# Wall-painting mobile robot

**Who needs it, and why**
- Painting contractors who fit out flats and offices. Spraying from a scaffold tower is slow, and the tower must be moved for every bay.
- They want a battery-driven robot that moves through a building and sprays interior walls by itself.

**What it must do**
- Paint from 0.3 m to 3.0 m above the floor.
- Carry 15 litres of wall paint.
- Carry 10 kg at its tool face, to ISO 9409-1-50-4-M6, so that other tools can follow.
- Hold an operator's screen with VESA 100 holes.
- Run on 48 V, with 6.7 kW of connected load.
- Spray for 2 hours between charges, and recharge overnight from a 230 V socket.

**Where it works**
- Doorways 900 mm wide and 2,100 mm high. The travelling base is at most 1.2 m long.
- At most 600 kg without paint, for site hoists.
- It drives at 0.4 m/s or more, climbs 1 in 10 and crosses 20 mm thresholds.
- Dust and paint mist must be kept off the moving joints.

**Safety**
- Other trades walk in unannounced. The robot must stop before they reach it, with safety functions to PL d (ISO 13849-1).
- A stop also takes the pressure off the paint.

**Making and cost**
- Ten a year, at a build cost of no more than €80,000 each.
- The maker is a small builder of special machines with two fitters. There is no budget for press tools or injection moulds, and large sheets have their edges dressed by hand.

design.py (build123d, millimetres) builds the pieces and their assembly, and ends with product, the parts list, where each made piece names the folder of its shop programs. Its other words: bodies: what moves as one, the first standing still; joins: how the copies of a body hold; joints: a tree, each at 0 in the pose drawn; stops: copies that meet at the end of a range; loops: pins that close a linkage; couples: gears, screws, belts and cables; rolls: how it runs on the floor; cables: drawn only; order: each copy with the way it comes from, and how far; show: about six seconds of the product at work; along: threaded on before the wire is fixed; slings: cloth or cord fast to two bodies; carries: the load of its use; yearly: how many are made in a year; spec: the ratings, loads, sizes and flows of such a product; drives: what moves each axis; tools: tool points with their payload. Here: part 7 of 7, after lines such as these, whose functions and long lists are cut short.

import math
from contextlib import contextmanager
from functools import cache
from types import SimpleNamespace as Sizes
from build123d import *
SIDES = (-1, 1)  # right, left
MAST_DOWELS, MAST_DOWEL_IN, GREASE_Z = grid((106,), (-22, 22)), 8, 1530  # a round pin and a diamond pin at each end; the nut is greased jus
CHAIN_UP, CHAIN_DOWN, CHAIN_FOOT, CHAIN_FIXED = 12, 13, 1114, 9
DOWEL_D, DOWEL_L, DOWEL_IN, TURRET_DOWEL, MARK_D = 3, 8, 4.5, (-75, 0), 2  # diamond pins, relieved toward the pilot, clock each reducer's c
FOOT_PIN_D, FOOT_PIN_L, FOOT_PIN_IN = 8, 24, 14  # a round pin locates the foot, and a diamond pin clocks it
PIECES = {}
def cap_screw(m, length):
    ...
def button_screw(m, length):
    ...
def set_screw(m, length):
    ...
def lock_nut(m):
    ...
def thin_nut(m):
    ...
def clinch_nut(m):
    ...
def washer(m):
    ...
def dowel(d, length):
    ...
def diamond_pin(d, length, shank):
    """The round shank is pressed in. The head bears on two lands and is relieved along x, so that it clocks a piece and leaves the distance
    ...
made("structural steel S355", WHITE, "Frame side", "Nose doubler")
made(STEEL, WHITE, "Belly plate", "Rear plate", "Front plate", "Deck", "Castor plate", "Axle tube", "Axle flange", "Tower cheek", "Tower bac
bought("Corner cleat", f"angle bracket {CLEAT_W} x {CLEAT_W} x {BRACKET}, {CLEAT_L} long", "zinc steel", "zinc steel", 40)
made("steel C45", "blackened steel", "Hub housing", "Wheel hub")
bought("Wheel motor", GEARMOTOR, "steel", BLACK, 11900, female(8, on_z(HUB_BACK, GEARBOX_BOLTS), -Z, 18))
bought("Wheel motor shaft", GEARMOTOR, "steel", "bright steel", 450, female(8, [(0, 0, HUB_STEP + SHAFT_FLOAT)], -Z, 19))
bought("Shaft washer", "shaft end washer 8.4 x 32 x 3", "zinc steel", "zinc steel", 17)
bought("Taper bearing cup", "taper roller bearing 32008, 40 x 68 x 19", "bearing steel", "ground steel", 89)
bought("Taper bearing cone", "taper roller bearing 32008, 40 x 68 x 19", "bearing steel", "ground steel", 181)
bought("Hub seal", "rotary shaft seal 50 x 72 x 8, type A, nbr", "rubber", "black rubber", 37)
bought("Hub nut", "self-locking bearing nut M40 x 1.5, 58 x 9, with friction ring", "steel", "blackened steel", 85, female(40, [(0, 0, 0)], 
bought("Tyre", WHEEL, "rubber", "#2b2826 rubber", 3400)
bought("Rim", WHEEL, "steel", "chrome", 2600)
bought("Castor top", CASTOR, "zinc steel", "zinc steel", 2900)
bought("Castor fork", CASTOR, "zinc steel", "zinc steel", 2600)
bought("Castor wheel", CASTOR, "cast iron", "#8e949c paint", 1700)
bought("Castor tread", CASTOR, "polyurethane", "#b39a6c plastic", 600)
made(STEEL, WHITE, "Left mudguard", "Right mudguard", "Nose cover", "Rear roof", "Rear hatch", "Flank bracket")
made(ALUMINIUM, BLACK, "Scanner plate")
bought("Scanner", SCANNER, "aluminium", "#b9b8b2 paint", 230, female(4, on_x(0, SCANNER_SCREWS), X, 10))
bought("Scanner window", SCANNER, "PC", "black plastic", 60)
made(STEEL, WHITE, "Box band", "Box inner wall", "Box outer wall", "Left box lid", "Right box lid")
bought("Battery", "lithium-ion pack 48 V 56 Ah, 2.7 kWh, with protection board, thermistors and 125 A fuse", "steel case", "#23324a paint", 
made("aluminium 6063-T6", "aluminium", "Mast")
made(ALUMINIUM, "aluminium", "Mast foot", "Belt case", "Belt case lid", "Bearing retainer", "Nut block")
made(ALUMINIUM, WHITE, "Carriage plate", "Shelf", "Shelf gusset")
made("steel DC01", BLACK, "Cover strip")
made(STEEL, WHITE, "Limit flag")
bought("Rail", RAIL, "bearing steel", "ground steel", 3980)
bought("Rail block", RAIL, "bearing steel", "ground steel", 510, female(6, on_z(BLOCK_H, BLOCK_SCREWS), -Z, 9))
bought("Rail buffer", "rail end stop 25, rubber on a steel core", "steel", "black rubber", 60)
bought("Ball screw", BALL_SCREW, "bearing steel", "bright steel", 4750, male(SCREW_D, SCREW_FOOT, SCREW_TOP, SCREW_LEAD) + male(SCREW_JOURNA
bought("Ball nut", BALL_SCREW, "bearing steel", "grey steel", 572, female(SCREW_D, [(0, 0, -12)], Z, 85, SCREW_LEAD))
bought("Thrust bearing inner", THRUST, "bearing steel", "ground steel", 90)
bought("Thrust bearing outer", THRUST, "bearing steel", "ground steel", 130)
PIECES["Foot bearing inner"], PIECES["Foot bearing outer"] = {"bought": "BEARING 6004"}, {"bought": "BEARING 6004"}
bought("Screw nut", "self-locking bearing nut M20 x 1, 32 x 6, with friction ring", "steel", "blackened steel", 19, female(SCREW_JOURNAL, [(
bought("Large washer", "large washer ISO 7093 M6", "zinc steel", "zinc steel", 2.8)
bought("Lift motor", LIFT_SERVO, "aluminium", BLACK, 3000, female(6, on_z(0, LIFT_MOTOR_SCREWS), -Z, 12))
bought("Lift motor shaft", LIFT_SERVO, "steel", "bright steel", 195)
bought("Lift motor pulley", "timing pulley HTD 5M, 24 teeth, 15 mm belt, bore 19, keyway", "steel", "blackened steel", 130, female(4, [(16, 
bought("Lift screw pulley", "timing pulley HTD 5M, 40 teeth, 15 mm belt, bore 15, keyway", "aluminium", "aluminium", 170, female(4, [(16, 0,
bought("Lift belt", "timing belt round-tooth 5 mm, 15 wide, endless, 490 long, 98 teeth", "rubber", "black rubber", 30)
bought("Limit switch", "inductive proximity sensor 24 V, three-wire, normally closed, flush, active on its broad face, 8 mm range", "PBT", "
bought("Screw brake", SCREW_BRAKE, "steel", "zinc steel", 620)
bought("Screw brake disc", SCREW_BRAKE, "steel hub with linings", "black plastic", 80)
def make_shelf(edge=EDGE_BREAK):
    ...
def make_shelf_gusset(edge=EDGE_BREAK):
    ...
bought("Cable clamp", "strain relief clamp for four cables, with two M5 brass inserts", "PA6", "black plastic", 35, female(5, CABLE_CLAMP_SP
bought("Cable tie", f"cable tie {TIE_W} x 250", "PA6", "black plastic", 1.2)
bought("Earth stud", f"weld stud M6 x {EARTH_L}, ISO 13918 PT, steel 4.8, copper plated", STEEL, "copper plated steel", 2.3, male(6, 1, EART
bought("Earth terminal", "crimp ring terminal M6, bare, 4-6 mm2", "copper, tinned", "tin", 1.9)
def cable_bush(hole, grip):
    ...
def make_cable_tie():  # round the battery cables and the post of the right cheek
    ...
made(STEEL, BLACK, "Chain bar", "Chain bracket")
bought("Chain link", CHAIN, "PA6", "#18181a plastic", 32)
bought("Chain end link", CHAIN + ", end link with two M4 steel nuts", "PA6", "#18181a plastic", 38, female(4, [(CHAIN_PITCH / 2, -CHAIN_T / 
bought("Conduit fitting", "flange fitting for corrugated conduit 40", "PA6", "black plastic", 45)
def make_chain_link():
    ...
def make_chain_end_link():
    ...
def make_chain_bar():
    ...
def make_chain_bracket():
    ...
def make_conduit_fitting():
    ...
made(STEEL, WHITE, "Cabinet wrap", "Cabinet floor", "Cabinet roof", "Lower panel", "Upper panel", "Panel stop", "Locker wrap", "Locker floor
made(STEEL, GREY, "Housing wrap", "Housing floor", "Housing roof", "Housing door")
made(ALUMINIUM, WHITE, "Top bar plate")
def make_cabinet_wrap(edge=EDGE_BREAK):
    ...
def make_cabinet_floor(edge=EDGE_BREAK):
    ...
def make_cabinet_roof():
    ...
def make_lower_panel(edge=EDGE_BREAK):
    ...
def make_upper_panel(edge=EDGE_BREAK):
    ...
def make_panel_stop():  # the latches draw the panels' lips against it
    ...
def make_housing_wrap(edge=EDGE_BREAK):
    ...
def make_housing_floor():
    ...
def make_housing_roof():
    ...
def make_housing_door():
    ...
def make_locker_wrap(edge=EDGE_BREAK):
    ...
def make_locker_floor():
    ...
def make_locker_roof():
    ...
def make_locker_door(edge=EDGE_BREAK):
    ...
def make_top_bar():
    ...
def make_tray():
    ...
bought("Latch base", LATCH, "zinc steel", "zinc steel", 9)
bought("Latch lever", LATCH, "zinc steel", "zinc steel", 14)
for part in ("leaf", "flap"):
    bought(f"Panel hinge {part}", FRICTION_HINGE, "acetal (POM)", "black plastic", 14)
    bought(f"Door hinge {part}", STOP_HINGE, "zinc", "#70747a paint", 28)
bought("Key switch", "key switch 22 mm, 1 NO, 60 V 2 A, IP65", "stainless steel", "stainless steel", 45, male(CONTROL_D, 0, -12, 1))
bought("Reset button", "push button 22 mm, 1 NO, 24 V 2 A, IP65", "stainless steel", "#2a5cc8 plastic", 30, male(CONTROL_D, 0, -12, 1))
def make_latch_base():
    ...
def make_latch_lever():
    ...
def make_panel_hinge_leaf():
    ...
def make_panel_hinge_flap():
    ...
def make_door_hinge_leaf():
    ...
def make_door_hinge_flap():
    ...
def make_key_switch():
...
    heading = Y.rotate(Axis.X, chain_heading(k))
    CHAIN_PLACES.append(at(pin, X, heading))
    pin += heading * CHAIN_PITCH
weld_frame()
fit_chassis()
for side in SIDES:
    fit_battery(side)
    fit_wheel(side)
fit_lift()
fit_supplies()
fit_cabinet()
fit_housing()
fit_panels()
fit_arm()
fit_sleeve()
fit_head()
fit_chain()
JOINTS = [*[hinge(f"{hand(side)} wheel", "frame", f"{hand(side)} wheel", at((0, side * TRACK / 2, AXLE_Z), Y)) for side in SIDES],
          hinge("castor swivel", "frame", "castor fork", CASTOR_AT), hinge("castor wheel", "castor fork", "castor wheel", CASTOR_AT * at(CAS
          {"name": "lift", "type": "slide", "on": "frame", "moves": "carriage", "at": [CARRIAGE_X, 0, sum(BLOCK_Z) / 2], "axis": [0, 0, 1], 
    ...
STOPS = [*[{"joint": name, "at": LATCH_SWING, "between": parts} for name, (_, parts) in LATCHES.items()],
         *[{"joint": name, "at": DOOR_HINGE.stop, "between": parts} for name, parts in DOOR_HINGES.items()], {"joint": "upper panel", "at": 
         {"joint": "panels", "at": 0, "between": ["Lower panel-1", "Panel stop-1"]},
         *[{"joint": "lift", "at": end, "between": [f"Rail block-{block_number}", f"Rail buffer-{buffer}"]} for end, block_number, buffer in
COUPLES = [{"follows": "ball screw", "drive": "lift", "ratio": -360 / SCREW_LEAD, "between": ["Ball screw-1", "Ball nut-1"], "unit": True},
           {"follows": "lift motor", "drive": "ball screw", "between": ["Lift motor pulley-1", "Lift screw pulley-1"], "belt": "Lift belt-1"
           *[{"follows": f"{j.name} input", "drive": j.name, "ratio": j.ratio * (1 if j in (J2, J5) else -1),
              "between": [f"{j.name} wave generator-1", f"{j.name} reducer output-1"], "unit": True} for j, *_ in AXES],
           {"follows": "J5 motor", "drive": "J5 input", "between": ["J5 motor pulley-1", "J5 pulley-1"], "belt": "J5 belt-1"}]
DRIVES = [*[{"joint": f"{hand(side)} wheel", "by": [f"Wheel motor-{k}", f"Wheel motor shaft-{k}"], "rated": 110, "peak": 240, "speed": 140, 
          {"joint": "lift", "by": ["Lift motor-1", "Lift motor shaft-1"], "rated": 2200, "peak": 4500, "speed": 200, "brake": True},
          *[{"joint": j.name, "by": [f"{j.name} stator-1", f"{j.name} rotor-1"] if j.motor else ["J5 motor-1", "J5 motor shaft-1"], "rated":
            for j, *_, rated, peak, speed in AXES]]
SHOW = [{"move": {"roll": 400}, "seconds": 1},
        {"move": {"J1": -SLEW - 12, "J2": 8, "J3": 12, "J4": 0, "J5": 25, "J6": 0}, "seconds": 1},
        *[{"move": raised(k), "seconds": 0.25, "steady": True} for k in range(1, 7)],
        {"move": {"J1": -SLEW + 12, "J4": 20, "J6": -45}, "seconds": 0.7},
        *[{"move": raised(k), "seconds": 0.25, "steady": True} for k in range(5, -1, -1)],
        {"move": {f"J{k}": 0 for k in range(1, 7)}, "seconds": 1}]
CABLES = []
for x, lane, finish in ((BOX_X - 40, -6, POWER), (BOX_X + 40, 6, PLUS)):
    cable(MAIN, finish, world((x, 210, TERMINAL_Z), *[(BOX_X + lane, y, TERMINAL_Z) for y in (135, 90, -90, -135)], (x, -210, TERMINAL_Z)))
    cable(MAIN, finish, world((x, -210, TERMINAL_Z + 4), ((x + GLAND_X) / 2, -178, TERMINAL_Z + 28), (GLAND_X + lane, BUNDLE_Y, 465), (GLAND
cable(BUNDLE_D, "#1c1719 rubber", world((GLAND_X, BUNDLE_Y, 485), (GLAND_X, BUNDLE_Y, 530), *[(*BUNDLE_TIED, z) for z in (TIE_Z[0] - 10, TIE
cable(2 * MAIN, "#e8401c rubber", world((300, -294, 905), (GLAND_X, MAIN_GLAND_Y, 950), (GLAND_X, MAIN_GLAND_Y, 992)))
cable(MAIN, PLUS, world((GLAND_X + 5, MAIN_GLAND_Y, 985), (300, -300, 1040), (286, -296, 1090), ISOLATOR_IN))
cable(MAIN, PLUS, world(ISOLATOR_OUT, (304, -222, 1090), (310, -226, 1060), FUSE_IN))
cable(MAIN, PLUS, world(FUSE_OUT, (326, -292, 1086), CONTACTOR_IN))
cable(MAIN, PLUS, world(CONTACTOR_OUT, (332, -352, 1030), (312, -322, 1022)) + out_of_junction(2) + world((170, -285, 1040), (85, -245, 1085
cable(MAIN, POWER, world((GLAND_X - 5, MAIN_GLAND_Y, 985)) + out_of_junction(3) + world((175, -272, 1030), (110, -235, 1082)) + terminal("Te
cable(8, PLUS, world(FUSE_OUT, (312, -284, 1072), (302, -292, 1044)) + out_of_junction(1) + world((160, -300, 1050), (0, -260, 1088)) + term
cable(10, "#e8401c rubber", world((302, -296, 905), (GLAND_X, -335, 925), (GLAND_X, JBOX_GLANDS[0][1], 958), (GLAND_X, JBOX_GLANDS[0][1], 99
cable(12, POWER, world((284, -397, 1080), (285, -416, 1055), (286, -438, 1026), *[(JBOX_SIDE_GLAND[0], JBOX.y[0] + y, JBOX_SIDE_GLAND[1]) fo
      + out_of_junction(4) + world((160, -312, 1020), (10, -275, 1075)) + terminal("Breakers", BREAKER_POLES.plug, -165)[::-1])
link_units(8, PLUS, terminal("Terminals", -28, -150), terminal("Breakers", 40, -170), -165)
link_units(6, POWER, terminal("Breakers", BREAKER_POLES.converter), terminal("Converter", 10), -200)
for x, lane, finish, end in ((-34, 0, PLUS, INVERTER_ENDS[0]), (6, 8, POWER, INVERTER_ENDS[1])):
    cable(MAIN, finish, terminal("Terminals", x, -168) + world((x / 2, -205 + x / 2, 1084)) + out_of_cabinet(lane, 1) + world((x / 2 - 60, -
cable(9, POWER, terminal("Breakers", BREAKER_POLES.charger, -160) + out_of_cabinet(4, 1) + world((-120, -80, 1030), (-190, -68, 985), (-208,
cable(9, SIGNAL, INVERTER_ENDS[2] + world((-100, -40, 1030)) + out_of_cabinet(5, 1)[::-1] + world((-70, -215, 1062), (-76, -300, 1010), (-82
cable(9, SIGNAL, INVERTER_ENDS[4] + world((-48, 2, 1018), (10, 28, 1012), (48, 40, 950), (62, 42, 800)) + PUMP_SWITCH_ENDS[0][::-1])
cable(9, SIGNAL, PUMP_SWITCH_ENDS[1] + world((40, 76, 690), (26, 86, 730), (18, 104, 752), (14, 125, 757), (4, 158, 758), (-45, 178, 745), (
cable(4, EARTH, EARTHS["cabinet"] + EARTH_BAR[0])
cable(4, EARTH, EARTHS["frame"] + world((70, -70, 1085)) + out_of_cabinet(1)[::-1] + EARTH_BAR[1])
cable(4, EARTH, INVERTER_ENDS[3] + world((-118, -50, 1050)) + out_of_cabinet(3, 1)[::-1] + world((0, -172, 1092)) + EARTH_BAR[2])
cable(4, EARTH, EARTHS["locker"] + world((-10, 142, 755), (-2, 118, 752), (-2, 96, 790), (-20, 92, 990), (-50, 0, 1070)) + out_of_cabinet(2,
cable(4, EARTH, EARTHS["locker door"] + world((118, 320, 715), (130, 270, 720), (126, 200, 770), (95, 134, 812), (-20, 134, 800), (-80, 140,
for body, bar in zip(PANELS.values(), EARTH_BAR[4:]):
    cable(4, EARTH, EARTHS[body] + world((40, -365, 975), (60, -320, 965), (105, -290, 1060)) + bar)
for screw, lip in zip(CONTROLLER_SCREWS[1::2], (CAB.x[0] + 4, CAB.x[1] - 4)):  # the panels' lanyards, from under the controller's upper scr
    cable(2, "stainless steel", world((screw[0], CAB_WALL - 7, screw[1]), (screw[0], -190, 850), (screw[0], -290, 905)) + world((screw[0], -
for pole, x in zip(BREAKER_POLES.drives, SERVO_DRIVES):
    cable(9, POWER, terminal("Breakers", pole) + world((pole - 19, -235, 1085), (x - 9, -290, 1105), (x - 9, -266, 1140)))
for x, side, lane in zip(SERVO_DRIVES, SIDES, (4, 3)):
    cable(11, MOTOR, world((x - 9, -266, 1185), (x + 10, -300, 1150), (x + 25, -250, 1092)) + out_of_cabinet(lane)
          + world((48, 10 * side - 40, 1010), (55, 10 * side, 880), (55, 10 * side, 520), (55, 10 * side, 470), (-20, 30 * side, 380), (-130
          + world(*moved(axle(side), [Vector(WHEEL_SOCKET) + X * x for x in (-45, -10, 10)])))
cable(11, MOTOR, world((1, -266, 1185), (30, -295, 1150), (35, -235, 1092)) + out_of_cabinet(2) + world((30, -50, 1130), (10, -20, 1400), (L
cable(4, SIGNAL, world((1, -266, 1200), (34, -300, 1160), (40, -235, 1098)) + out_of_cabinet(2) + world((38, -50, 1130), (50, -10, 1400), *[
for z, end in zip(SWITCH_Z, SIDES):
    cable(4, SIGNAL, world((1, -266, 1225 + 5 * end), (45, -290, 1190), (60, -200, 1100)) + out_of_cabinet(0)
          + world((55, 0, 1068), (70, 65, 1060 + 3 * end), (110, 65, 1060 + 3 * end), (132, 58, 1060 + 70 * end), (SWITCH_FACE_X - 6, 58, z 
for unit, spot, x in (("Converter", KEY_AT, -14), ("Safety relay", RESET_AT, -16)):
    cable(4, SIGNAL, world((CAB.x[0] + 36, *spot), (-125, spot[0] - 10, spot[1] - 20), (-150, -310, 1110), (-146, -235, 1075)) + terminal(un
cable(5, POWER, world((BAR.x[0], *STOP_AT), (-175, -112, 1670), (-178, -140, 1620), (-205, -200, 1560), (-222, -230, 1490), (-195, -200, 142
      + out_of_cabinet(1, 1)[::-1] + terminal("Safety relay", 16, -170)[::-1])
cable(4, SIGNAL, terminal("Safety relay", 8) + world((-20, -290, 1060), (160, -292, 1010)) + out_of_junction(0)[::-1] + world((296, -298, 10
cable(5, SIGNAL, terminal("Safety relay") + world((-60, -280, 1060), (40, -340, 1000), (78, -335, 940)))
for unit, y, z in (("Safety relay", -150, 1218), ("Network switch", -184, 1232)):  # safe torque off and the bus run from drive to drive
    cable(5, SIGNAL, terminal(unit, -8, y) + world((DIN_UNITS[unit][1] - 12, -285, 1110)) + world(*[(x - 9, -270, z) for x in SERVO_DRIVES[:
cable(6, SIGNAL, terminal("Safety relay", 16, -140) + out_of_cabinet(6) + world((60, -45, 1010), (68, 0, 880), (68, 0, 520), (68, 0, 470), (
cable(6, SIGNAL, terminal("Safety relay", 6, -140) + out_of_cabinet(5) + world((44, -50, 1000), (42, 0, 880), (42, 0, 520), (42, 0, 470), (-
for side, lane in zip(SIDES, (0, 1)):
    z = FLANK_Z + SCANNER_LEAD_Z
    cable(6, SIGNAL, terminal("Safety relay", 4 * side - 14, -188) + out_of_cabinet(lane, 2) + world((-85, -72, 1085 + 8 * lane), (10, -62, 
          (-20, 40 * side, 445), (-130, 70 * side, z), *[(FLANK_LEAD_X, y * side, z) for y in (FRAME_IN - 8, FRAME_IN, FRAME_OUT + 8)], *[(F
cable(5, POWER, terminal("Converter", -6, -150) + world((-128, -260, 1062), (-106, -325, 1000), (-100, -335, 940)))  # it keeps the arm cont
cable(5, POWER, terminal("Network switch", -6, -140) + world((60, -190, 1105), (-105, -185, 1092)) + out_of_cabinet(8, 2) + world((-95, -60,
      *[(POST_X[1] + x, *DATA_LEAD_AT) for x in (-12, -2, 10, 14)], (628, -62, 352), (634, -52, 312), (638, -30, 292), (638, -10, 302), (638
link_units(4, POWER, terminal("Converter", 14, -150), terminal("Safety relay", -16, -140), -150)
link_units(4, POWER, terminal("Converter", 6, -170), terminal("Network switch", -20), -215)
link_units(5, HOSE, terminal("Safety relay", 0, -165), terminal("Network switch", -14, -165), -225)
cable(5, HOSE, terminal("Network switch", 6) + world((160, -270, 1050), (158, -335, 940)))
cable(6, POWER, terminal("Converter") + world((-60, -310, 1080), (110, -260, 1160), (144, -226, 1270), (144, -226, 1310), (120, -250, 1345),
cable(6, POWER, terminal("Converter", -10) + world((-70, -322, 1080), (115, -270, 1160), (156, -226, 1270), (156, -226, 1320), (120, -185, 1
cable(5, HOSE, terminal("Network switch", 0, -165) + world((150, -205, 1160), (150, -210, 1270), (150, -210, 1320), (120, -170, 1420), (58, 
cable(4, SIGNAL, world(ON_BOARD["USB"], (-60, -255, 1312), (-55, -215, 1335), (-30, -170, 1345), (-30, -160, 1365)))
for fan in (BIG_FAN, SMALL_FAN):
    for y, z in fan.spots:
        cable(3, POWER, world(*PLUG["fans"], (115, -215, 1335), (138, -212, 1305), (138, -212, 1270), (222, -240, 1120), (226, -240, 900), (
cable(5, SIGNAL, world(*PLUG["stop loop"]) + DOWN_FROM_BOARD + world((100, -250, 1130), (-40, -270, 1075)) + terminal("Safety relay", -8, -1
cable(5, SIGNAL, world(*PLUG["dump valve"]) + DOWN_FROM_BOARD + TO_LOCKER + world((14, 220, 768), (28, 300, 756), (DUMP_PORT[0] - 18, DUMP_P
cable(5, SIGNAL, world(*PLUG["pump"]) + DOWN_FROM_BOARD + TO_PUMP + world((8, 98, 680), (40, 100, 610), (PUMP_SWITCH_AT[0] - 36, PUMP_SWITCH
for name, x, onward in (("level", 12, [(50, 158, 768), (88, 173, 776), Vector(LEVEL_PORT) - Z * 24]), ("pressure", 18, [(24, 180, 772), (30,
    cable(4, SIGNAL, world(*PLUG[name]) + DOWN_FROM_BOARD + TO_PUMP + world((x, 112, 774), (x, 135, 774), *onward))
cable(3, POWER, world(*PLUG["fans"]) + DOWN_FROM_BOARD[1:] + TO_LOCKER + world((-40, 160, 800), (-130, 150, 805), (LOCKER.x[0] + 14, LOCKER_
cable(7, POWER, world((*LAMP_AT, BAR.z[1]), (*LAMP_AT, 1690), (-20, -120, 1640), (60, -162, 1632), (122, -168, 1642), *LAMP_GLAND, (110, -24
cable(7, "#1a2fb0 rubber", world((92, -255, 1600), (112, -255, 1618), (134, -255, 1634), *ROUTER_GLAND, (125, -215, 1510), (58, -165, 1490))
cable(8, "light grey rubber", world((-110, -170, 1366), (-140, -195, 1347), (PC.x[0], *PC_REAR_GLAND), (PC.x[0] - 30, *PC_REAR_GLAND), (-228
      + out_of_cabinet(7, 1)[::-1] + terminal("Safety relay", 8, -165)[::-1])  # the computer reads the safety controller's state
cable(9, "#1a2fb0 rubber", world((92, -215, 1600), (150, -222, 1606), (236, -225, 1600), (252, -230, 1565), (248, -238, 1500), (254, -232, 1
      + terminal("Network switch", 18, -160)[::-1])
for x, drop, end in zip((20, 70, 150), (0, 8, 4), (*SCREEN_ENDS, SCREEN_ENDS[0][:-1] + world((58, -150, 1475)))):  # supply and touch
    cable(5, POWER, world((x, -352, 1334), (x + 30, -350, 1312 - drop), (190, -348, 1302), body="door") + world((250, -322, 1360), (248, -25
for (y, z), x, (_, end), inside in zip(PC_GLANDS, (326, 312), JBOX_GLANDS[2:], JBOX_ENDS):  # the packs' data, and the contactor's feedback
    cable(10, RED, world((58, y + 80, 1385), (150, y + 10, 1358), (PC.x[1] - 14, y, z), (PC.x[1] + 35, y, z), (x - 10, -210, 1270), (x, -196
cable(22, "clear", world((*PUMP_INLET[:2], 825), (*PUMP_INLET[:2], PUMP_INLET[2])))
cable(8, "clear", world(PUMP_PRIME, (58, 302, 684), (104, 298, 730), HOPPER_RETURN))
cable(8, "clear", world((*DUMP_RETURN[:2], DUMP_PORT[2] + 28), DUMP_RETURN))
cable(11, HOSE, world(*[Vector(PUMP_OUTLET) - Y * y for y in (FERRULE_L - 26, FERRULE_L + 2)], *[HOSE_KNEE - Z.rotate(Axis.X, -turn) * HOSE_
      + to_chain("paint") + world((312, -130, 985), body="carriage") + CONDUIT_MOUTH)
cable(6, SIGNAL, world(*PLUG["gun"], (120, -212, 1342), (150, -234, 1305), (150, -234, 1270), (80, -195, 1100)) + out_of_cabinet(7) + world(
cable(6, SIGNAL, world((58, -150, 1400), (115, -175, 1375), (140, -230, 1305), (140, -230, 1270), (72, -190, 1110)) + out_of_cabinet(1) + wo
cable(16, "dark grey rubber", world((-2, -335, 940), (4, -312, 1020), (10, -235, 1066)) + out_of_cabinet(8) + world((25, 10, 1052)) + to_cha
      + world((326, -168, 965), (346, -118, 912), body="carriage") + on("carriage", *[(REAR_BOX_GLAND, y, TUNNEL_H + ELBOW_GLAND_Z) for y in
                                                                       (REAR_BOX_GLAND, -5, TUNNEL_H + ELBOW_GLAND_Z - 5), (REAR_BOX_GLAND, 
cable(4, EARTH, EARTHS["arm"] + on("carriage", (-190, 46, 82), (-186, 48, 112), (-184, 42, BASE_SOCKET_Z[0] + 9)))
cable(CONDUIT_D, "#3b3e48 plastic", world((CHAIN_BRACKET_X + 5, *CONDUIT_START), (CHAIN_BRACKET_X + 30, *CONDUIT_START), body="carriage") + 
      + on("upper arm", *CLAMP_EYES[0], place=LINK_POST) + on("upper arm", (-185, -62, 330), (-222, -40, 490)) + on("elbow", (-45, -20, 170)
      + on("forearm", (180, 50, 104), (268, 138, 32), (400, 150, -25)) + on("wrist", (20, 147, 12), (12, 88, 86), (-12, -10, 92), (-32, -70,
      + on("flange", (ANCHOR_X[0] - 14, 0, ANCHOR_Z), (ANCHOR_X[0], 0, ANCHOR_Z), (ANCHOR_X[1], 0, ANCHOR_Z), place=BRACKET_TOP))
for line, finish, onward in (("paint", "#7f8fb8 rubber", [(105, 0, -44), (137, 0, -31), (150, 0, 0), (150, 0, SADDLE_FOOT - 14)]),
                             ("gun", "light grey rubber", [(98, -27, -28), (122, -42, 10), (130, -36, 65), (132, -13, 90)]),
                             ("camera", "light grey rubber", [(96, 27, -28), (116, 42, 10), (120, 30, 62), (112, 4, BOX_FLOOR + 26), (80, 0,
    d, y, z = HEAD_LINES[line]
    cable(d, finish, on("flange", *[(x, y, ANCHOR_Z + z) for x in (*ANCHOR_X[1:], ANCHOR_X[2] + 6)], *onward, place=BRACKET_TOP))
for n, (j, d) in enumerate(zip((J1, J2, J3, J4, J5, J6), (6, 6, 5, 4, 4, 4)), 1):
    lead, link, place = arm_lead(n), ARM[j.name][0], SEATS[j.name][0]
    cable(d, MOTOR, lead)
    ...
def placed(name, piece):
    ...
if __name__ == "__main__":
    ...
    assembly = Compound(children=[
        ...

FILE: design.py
        *placed("Shelf", make_shelf()),  # Shelf
        *placed("Shelf gusset", make_shelf_gusset()),  # Shelf gusset
        *placed("Pump contactor", make_pump_contactor()),  # Pump contactor
        *placed("Inverter", make_inverter()),  # Inverter
        *placed("Charger", make_charger()),  # Charger

        *placed("Locker wrap", make_locker_wrap()),  # Locker wrap
        *placed("Locker floor", make_locker_floor()),  # Locker floor
        *placed("Locker roof", make_locker_roof()),  # Locker roof
        *placed("Paint pump", make_paint_pump()),  # Paint pump
        *placed("Dump valve", make_dump_valve()),  # Dump valve
        *placed("Hose end", make_hose_end()),  # Hose end
        *placed("Big fan frame", make_big_fan_frame()),  # Big fan frame
        *placed("Big fan rotor", make_big_fan_rotor()),  # Big fan rotor
        *placed("Big grille", make_big_grille()),  # Big grille
        *placed("Paint hopper", make_paint_hopper()),  # Paint hopper
        *placed("Level switch", make_level_switch()),  # Level switch
        *placed("Filler neck", make_filler_neck()),  # Filler neck
        *placed("Hopper cap", make_hopper_cap()),  # Hopper cap
        *placed("Locker door", make_locker_door()),  # Locker door
        *placed("Door hinge leaf", make_door_hinge_leaf()),  # Door hinge leaf
        *placed("Door hinge flap", make_door_hinge_flap()),  # Door hinge flap
        *placed("Latch base", make_latch_base()),  # Latch base
        *placed("Latch lever", make_latch_lever()),  # Latch lever
        *placed("Cabinet wrap", make_cabinet_wrap()),  # Cabinet wrap
        *placed("Cabinet floor", make_cabinet_floor()),  # Cabinet floor
        *placed("Cabinet roof", make_cabinet_roof()),  # Cabinet roof
        *placed("Panel stop", make_panel_stop()),  # Panel stop
        *placed("Arm controller", make_arm_controller()),  # Arm controller
        *placed("Mounting rail", make_mounting_rail()),  # Mounting rail
        *placed("Converter", make_converter()),  # Converter
        *placed("Safety relay", make_safety_relay()),  # Safety relay
        *placed("Breakers", make_breakers()),  # Breakers
        *placed("Terminals", make_terminals()),  # Terminals
        *placed("Network switch", make_network_switch()),  # Network switch
        *placed("Rail end stop", make_rail_end_stop()),  # Rail end stop
        *placed("Servo drive", make_servo_drive()),  # Servo drive
        *placed("Key switch", make_key_switch()),  # Key switch
        *placed("Reset button", make_reset_button()),  # Reset button
        *placed("Small fan frame", make_small_fan_frame()),  # Small fan frame
        *placed("Small fan rotor", make_small_fan_rotor()),  # Small fan rotor
        *placed("Small grille", make_small_grille()),  # Small grille
        *placed("Junction box", make_junction_box()),  # Junction box
        *placed("Gland M20", make_gland_m20()),  # Gland M20
        *placed("Gland M32", make_gland_m32()),  # Gland M32
        *placed("Isolator", make_isolator()),  # Isolator
        *placed("Charging plug", make_charging_plug()),  # Charging plug
        *placed("Contactor", make_contactor()),  # Contactor
        *placed("Main fuse", make_main_fuse()),  # Main fuse
        *placed("Junction box lid", make_junction_box_lid()),  # Junction box lid
        *placed("Cable tie", make_cable_tie()),  # Cable tie
        *placed("Housing wrap", make_housing_wrap()),  # Housing wrap
        *placed("Housing floor", make_housing_floor()),  # Housing floor
        *placed("Housing roof", make_housing_roof()),  # Housing roof
        *placed("Board standoff", make_board_standoff()),  # Board standoff
        *placed("Router", make_router()),  # Router
        *placed("Computer", make_computer()),  # Computer
        *placed("Interface board", make_interface_board()),  # Interface board
        *placed("Housing door", make_housing_door()),  # Housing door
        *placed("Monitor", make_monitor()),  # Monitor
        *placed("Screen seal", make_screen_seal()),  # Screen seal
        *placed("Screen", make_screen()),  # Screen
        *placed("Top bar", make_top_bar()),  # Top bar
        *placed("Lamp base", make_lamp_base()),  # Lamp base
        *placed("Green lamp", make_green_lamp()),  # Green lamp
        *placed("Red lamp", make_red_lamp()),  # Red lamp
        *placed("Lamp cap", make_lamp_cap()),  # Lamp cap
        *placed("Stop housing", make_stop_housing()),  # Stop housing
        *placed("Stop button", make_stop_button()),  # Stop button
        *placed("Tray", make_tray()),  # Tray
        *placed("Lower panel", make_lower_panel()),  # Lower panel
        *placed("Upper panel", make_upper_panel()),  # Upper panel
        *placed("Panel hinge leaf", make_panel_hinge_leaf()),  # Panel hinge leaf
        *placed("Panel hinge flap", make_panel_hinge_flap()),  # Panel hinge flap
        *placed("Arm base", make_arm_base()),  # Arm base
        *placed("Rear box gasket", make_rear_box_gasket()),  # Rear box gasket
        *placed("Gasket spacer", make_gasket_spacer()),  # Gasket spacer
        *placed("Rear box", make_rear_box()),  # Rear box
        *placed("Elbow gland", make_elbow_gland()),  # Elbow gland
        *placed("Base socket", make_base_socket()),  # Base socket
        *placed("Base plug", make_base_plug()),  # Base plug
        *placed("J1 reducer output", make_j1_reducer_output()),  # J1 reducer output
        *placed("J1 reducer", make_j1_reducer()),  # J1 reducer
        *placed("J1 wave generator", make_j1_wave_generator()),  # J1 wave generator
        *placed("J1 rotor shaft", make_j1_rotor_shaft()),  # J1 rotor shaft
        *placed("J1 rotor", make_j1_rotor()),  # J1 rotor
        *placed("J1 motor can", make_j1_motor_can()),  # J1 motor can
        *placed("J1 stator", make_j1_stator()),  # J1 stator
        *placed("J1 windings", make_j1_windings()),  # J1 windings
        *placed("J1 end shield", make_j1_end_shield()),  # J1 end shield
        *placed("J1 bearing inner", make_j1_bearing_inner()),  # J1 bearing inner
        *placed("J1 bearing outer", make_j1_bearing_outer()),  # J1 bearing outer
        *placed("J1 brake", make_j1_brake()),  # J1 brake
        *placed("J1 brake disc", make_j1_brake_disc()),  # J1 brake disc
        *placed("J1 encoder", make_j1_encoder()),  # J1 encoder
        *placed("J1 encoder ring", make_j1_encoder_ring()),  # J1 encoder ring
        *placed("J1 lead plate", make_j1_lead_plate()),  # J1 lead plate
        *placed("Motor socket", make_motor_socket()),  # Motor socket
        *placed("Motor plug", make_motor_plug()),  # Motor plug
        *placed("Signal plug", make_signal_plug()),  # Signal plug
        *placed("Turntable", make_turntable()),  # Turntable
        *placed("Turntable seal", make_turntable_seal()),  # Turntable seal
        *placed("J1 liner", make_j1_liner()),  # J1 liner
        *placed("Turret", make_turret()),  # Turret
        *placed("J2 reducer output", make_j2_reducer_output()),  # J2 reducer output
        *placed("J2 reducer", make_j2_reducer()),  # J2 reducer
        *placed("J2 wave generator", make_j2_wave_generator()),  # J2 wave generator
        *placed("J2 rotor shaft", make_j2_rotor_shaft()),  # J2 rotor shaft
        *placed("J2 rotor", make_j2_rotor()),  # J2 rotor
        *placed("J2 motor can", make_j2_motor_can()),  # J2 motor can
        *placed("J2 stator", make_j2_stator()),  # J2 stator
        *placed("J2 windings", make_j2_windings()),  # J2 windings
        *placed("J2 end shield", make_j2_end_shield()),  # J2 end shield
        *placed("J2 bearing inner", make_j2_bearing_inner()),  # J2 bearing inner
        *placed("J2 bearing outer", make_j2_bearing_outer()),  # J2 bearing outer
        *placed("J2 brake", make_j2_brake()),  # J2 brake
        *placed("J2 brake disc", make_j2_brake_disc()),  # J2 brake disc
        *placed("J2 encoder", make_j2_encoder()),  # J2 encoder
        *placed("J2 encoder ring", make_j2_encoder_ring()),  # J2 encoder ring
        *placed("J2 lead plate", make_j2_lead_plate()),  # J2 lead plate
        *placed("Upper arm", make_upper_arm()),  # Upper arm
        *placed("J2 liner", make_j2_liner()),  # J2 liner
        *placed("Elbow housing", make_elbow_housing()),  # Elbow housing
        *placed("J3 reducer output", make_j3_reducer_output()),  # J3 reducer output
        *placed("J3 reducer", make_j3_reducer()),  # J3 reducer
        *placed("J3 wave generator", make_j3_wave_generator()),  # J3 wave generator
        *placed("J3 rotor shaft", make_j3_rotor_shaft()),  # J3 rotor shaft
        *placed("J3 rotor", make_j3_rotor()),  # J3 rotor
        *placed("J3 motor can", make_j3_motor_can()),  # J3 motor can
        *placed("J3 stator", make_j3_stator()),  # J3 stator
        *placed("J3 windings", make_j3_windings()),  # J3 windings
        *placed("J3 end shield", make_j3_end_shield()),  # J3 end shield
        *placed("J3 bearing inner", make_j3_bearing_inner()),  # J3 bearing inner
        *placed("J3 bearing outer", make_j3_bearing_outer()),  # J3 bearing outer
        *placed("J3 brake", make_j3_brake()),  # J3 brake
        *placed("J3 brake disc", make_j3_brake_disc()),  # J3 brake disc
        *placed("J3 encoder", make_j3_encoder()),  # J3 encoder
        *placed("J3 encoder ring", make_j3_encoder_ring()),  # J3 encoder ring
        *placed("J3 lead plate", make_j3_lead_plate()),  # J3 lead plate
        *placed("J4 reducer output", make_j4_reducer_output()),  # J4 reducer output
        *placed("J4 reducer", make_j4_reducer()),  # J4 reducer
        *placed("J4 wave generator", make_j4_wave_generator()),  # J4 wave generator
        *placed("J4 rotor shaft", make_j4_rotor_shaft()),  # J4 rotor shaft
        *placed("J4 rotor", make_j4_rotor()),  # J4 rotor
        *placed("J4 motor can", make_j4_motor_can()),  # J4 motor can
        *placed("J4 stator", make_j4_stator()),  # J4 stator
        *placed("J4 windings", make_j4_windings()),  # J4 windings
        *placed("J4 end shield", make_j4_end_shield()),  # J4 end shield
        *placed("J4 bearing inner", make_j4_bearing_inner()),  # J4 bearing inner
        *placed("J4 bearing outer", make_j4_bearing_outer()),  # J4 bearing outer
        *placed("J4 brake", make_j4_brake()),  # J4 brake
        *placed("J4 brake disc", make_j4_brake_disc()),  # J4 brake disc
        *placed("J4 encoder", make_j4_encoder()),  # J4 encoder
        *placed("J4 encoder ring", make_j4_encoder_ring()),  # J4 encoder ring
        *placed("J4 lead plate", make_j4_lead_plate()),  # J4 lead plate
        *placed("Small motor socket", make_small_motor_socket()),  # Small motor socket
        *placed("Small motor plug", make_small_motor_plug()),  # Small motor plug
        *placed("J3 liner", make_j3_liner()),  # J3 liner
        *placed("Upper arm cover", make_upper_arm_cover()),  # Upper arm cover
        *placed("Forearm", make_forearm()),  # Forearm
        *placed("J4 liner", make_j4_liner()),  # J4 liner
        *placed("J5 reducer output", make_j5_reducer_output()),  # J5 reducer output
        *placed("J5 reducer", make_j5_reducer()),  # J5 reducer
        *placed("J5 wave generator", make_j5_wave_generator()),  # J5 wave generator
        *placed("Wrist motor plate", make_wrist_motor_plate()),  # Wrist motor plate
        *placed("J5 motor", make_j5_motor()),  # J5 motor
        *placed("J5 motor shaft", make_j5_motor_shaft()),  # J5 motor shaft
        *placed("J5 motor pulley", make_j5_motor_pulley()),  # J5 motor pulley
        *placed("J5 pulley", make_j5_pulley()),  # J5 pulley
        *placed("J5 belt", make_j5_belt()),  # J5 belt
        *placed("Lead duct", make_lead_duct()),  # Lead duct
        *placed("Wrist housing", make_wrist_housing()),  # Wrist housing
        *placed("J5 liner", make_j5_liner()),  # J5 liner
        *placed("J6 reducer output", make_j6_reducer_output()),  # J6 reducer output
        *placed("J6 reducer", make_j6_reducer()),  # J6 reducer
        *placed("J6 wave generator", make_j6_wave_generator()),  # J6 wave generator
        *placed("J6 rotor shaft", make_j6_rotor_shaft()),  # J6 rotor shaft
        *placed("J6 rotor", make_j6_rotor()),  # J6 rotor
        *placed("J6 motor can", make_j6_motor_can()),  # J6 motor can
        *placed("J6 stator", make_j6_stator()),  # J6 stator
        *placed("J6 windings", make_j6_windings()),  # J6 windings
        *placed("J6 end shield", make_j6_end_shield()),  # J6 end shield
        *placed("J6 bearing inner", make_j6_bearing_inner()),  # J6 bearing inner
        *placed("J6 bearing outer", make_j6_bearing_outer()),  # J6 bearing outer
        *placed("J6 brake", make_j6_brake()),  # J6 brake
        *placed("J6 brake disc", make_j6_brake_disc()),  # J6 brake disc
        *placed("J6 encoder", make_j6_encoder()),  # J6 encoder
        *placed("J6 encoder ring", make_j6_encoder_ring()),  # J6 encoder ring
        *placed("J6 lead plate", make_j6_lead_plate()),  # J6 lead plate
        *placed("Wrist back cover", make_wrist_back_cover()),  # Wrist back cover
        *placed("Wrist side cover", make_wrist_side_cover()),  # Wrist side cover
        *placed("Belt cover", make_belt_cover()),  # Belt cover
        *placed("Tool flange", make_tool_flange()),  # Tool flange
        *placed("Shoulder cap", make_shoulder_cap()),  # Shoulder cap
        *placed("Elbow cap", make_elbow_cap()),  # Elbow cap
        *placed("Elbow hatch", make_elbow_hatch()),  # Elbow hatch
        *placed("Base band", make_base_band()),  # Base band
        *placed("Upper arm band", make_upper_arm_band()),  # Upper arm band
        *placed("Elbow band", make_elbow_band()),  # Elbow band
        *placed("Forearm band", make_forearm_band()),  # Forearm band
        *placed("Wrist band", make_wrist_band()),  # Wrist band
        *placed("Shoulder sleeve right", make_shoulder_sleeve_right()),  # Shoulder sleeve right
        *placed("Shoulder sleeve left", make_shoulder_sleeve_left()),  # Shoulder sleeve left
        *placed("Elbow sleeve right", make_elbow_sleeve_right()),  # Elbow sleeve right
        *placed("Elbow sleeve left", make_elbow_sleeve_left()),  # Elbow sleeve left
        *placed("Cuff sleeve right", make_cuff_sleeve_right()),  # Cuff sleeve right
        *placed("Cuff sleeve left", make_cuff_sleeve_left()),  # Cuff sleeve left
        *placed("Forearm sleeve right", make_forearm_sleeve_right()),  # Forearm sleeve right
        *placed("Forearm sleeve left", make_forearm_sleeve_left()),  # Forearm sleeve left
        *placed("Wrist sleeve right", make_wrist_sleeve_right()),  # Wrist sleeve right
        *placed("Wrist sleeve left", make_wrist_sleeve_left()),  # Wrist sleeve left
        *placed("Conduit post", make_conduit_post()),  # Conduit post
        *placed("Conduit clamp", make_conduit_clamp()),  # Conduit clamp
        *placed("Short conduit post", make_short_conduit_post()),  # Short conduit post
        *placed("Centring boss", make_centring_boss()),  # Centring boss
        *placed("Head bracket", make_head_bracket()),  # Head bracket
        *placed("Lower grip clamp", make_lower_grip_clamp()),  # Lower grip clamp
        *placed("Spray gun", make_spray_gun()),  # Spray gun
        *placed("Tip guard", make_tip_guard()),  # Tip guard
        *placed("Spray tip", make_spray_tip()),  # Spray tip
        *placed("Upper grip clamp", make_upper_grip_clamp()),  # Upper grip clamp
        *placed("Camera box", make_camera_box()),  # Camera box
        *placed("Threaded insert", make_threaded_insert()),  # Threaded insert
        *placed("Range camera", make_range_camera()),  # Range camera
        *placed("Camera window", make_camera_window()),  # Camera window
        *placed("Conduit anchor", make_conduit_anchor()),  # Conduit anchor
        *placed("Chain bar", make_chain_bar()),  # Chain bar
        *placed("Chain bracket", make_chain_bracket()),  # Chain bracket
        *placed("Conduit fitting", make_conduit_fitting()),  # Conduit fitting
        *placed("Chain end link", make_chain_end_link()),  # Chain end link
        *placed("Chain link", make_chain_link()),  # Chain link
        *placed("Base dowel", dowel(FOOT_PIN_D, FOOT_PIN_L)),  # Base dowel
        *placed("Base diamond pin", diamond_pin(FOOT_PIN_D, FOOT_PIN_L, FOOT_PIN_IN)),  # Base diamond pin
        *placed("Button screw M3x6", button_screw(3, 6)),  # Button screw M3x6
        *placed("Button screw M3x8", button_screw(3, 8)),  # Button screw M3x8
        *placed("Button screw M3x10", button_screw(3, 10)),  # Button screw M3x10
        *placed("Button screw M3x12", button_screw(3, 12)),  # Button screw M3x12
        *placed("Button screw M3x16", button_screw(3, 16)),  # Button screw M3x16
        *placed("Button screw M4x8", button_screw(4, 8)),  # Button screw M4x8
        *placed("Button screw M4x10", button_screw(4, 10)),  # Button screw M4x10
        *placed("Button screw M4x12", button_screw(4, 12)),  # Button screw M4x12
        *placed("Button screw M4x16", button_screw(4, 16)),  # Button screw M4x16
        *placed("Button screw M5x10", button_screw(5, 10)),  # Button screw M5x10
        *placed("Button screw M5x12", button_screw(5, 12)),  # Button screw M5x12
        *placed("Button screw M5x20", button_screw(5, 20)),  # Button screw M5x20
        *placed("Button screw M6x8", button_screw(6, 8)),  # Button screw M6x8
        *placed("Button screw M6x16", button_screw(6, 16)),  # Button screw M6x16
        *placed("Cable bush 10x6", cable_bush(10, 6)),  # Cable bush 10x6
        *placed("Cable bush 16x10", cable_bush(16, 10)),  # Cable bush 16x10
        *placed("Cable bush 34x2", cable_bush(34, 2)),  # Cable bush 34x2
        *placed("Cable bush 48x2", cable_bush(48, 2)),  # Cable bush 48x2
        *placed("Cable bush 48x4", cable_bush(48, 4)),  # Cable bush 48x4
        *placed("Cable bush 48x6", cable_bush(48, 6)),  # Cable bush 48x6
        *placed("Cable bush 48x10", cable_bush(48, 10)),  # Cable bush 48x10
        *placed("Cable bush 48x13", cable_bush(48, 13)),  # Cable bush 48x13
        *placed("Cap screw M2.5x6", cap_screw(2.5, 6)),  # Cap screw M2.5x6
        *placed("Cap screw M2.5x20", cap_screw(2.5, 20)),  # Cap screw M2.5x20
        *placed("Cap screw M2.5x35", cap_screw(2.5, 35)),  # Cap screw M2.5x35
        *placed("Cap screw M2.5x45", cap_screw(2.5, 45)),  # Cap screw M2.5x45
        *placed("Cap screw M3x8", cap_screw(3, 8)),  # Cap screw M3x8
        *placed("Cap screw M3x10", cap_screw(3, 10)),  # Cap screw M3x10
        *placed("Cap screw M3x12", cap_screw(3, 12)),  # Cap screw M3x12
        *placed("Cap screw M3x16", cap_screw(3, 16)),  # Cap screw M3x16
        *placed("Cap screw M3x20", cap_screw(3, 20)),  # Cap screw M3x20
        *placed("Cap screw M3x25", cap_screw(3, 25)),  # Cap screw M3x25

        *placed("Cap screw M3x30", cap_screw(3, 30)),  # Cap screw M3x30
        *placed("Cap screw M3x35", cap_screw(3, 35)),  # Cap screw M3x35
        *placed("Cap screw M3x40", cap_screw(3, 40)),  # Cap screw M3x40
        *placed("Cap screw M3x45", cap_screw(3, 45)),  # Cap screw M3x45
        *placed("Cap screw M4x6", cap_screw(4, 6)),  # Cap screw M4x6
        *placed("Cap screw M4x8", cap_screw(4, 8)),  # Cap screw M4x8
        *placed("Cap screw M4x10", cap_screw(4, 10)),  # Cap screw M4x10
        *placed("Cap screw M4x12", cap_screw(4, 12)),  # Cap screw M4x12
        *placed("Cap screw M4x16", cap_screw(4, 16)),  # Cap screw M4x16
        *placed("Cap screw M4x20", cap_screw(4, 20)),  # Cap screw M4x20
        *placed("Cap screw M4x25", cap_screw(4, 25)),  # Cap screw M4x25
        *placed("Cap screw M4x35", cap_screw(4, 35)),  # Cap screw M4x35
        *placed("Cap screw M4x40", cap_screw(4, 40)),  # Cap screw M4x40
        *placed("Cap screw M4x55", cap_screw(4, 55)),  # Cap screw M4x55
        *placed("Cap screw M5x12", cap_screw(5, 12)),  # Cap screw M5x12
        *placed("Cap screw M5x16", cap_screw(5, 16)),  # Cap screw M5x16
        *placed("Cap screw M5x20", cap_screw(5, 20)),  # Cap screw M5x20
        *placed("Cap screw M5x65", cap_screw(5, 65)),  # Cap screw M5x65
        *placed("Cap screw M5x70", cap_screw(5, 70)),  # Cap screw M5x70
        *placed("Cap screw M5x75", cap_screw(5, 75)),  # Cap screw M5x75
        *placed("Cap screw M6x12", cap_screw(6, 12)),  # Cap screw M6x12
        *placed("Cap screw M6x16", cap_screw(6, 16)),  # Cap screw M6x16
        *placed("Cap screw M6x20", cap_screw(6, 20)),  # Cap screw M6x20
        *placed("Cap screw M6x25", cap_screw(6, 25)),  # Cap screw M6x25
        *placed("Cap screw M6x30", cap_screw(6, 30)),  # Cap screw M6x30
        *placed("Cap screw M6x40", cap_screw(6, 40)),  # Cap screw M6x40
        *placed("Cap screw M6x45", cap_screw(6, 45)),  # Cap screw M6x45
        *placed("Cap screw M8x16", cap_screw(8, 16)),  # Cap screw M8x16
        *placed("Cap screw M8x20", cap_screw(8, 20)),  # Cap screw M8x20
        *placed("Cap screw M8x25", cap_screw(8, 25)),  # Cap screw M8x25
        *placed("Cap screw M8x30", cap_screw(8, 30)),  # Cap screw M8x30
        *placed("Cap screw M8x50", cap_screw(8, 50)),  # Cap screw M8x50
        *placed("Cap screw M10x40", cap_screw(10, 40)),  # Cap screw M10x40
        *placed("Cap screw M10x50", cap_screw(10, 50)),  # Cap screw M10x50
        *placed("Clinch nut M3", clinch_nut(3)),  # Clinch nut M3
        *placed("Clinch nut M4", clinch_nut(4)),  # Clinch nut M4
        *placed("Clinch nut M5", clinch_nut(5)),  # Clinch nut M5
        *placed("Clinch nut M6", clinch_nut(6)),  # Clinch nut M6
        *placed("Flange dowel", dowel(6, 12)),  # Flange dowel
        *placed("Joint dowel", diamond_pin(DOWEL_D, DOWEL_L, DOWEL_IN)),  # Joint dowel
        *placed("Lock nut M3", lock_nut(3)),  # Lock nut M3
        *placed("Lock nut M6", lock_nut(6)),  # Lock nut M6
        *placed("Lock nut M10", lock_nut(10)),  # Lock nut M10
        *placed("Mast dowel", dowel(5, 16)),  # Mast dowel
        *placed("Mast diamond pin", diamond_pin(5, 16, MAST_DOWEL_IN)),  # Mast diamond pin
        *placed("Set screw M3x5", set_screw(3, 5)),  # Set screw M3x5
        *placed("Set screw M4x6", set_screw(4, 6)),  # Set screw M4x6
        *placed("Set screw M4x8", set_screw(4, 8)),  # Set screw M4x8
        *placed("Thin nut M20", thin_nut(20)),  # Thin nut M20
        *placed("Thin nut M22", thin_nut(22)),  # Thin nut M22
        *placed("Thin nut M32", thin_nut(32)),  # Thin nut M32
        *placed("Thin nut M50", thin_nut(50)),  # Thin nut M50
        *placed("Washer M6", washer(6)),  # Washer M6
        *placed("Washer M10", washer(10)),  # Washer M10
    ])

product = {
    "name": "Wall-painting mobile robot",
    "yearly": 10,
    "pieces": PIECES,
    "bodies": BODIES,
    "joins": JOINS,
    "joints": JOINTS,
    "stops": STOPS,
    "loops": [{"between": CHAIN_BODIES[k - 1:k + 1], "at": numbers(CHAIN_PLACES[k].position), "axis": [1, 0, 0]} for k in (CHAIN_FIXED - 1, CHAIN_LINKS - 1)],
    "couples": COUPLES,
    "drives": DRIVES,
    "slings": [[f"{part} sleeve {hand(side)}-1", *links] for part, *links in (("Shoulder", "turret", "upper arm"), ("Elbow", "upper arm", "elbow"), ("Wrist", "forearm", "wrist")) for side in SIDES],
    "tools": [{"on": "Tool flange-1", "at": numbers(LINKS["flange"].position), "payload_kg": 10}],
    "carries": [{"on": ["Tool flange-1"], "newtons": 100}],
    "rolls": {"along": [1, 0, 0], "wheels": [["right wheel", "Tyre-1"], ["left wheel", "Tyre-2"], ["castor wheel", "Castor tread-1"]]},
    "cables": CABLES,
    "order": ORDER,
    "show": SHOW,
    "spec": {"grams": 500000, "volts": 48, "watts": 6700, "mates": [["Tool flange-1", "PCD 50"], ["Housing door-1", "VESA 100"]]},  # the mass is an estimate
}
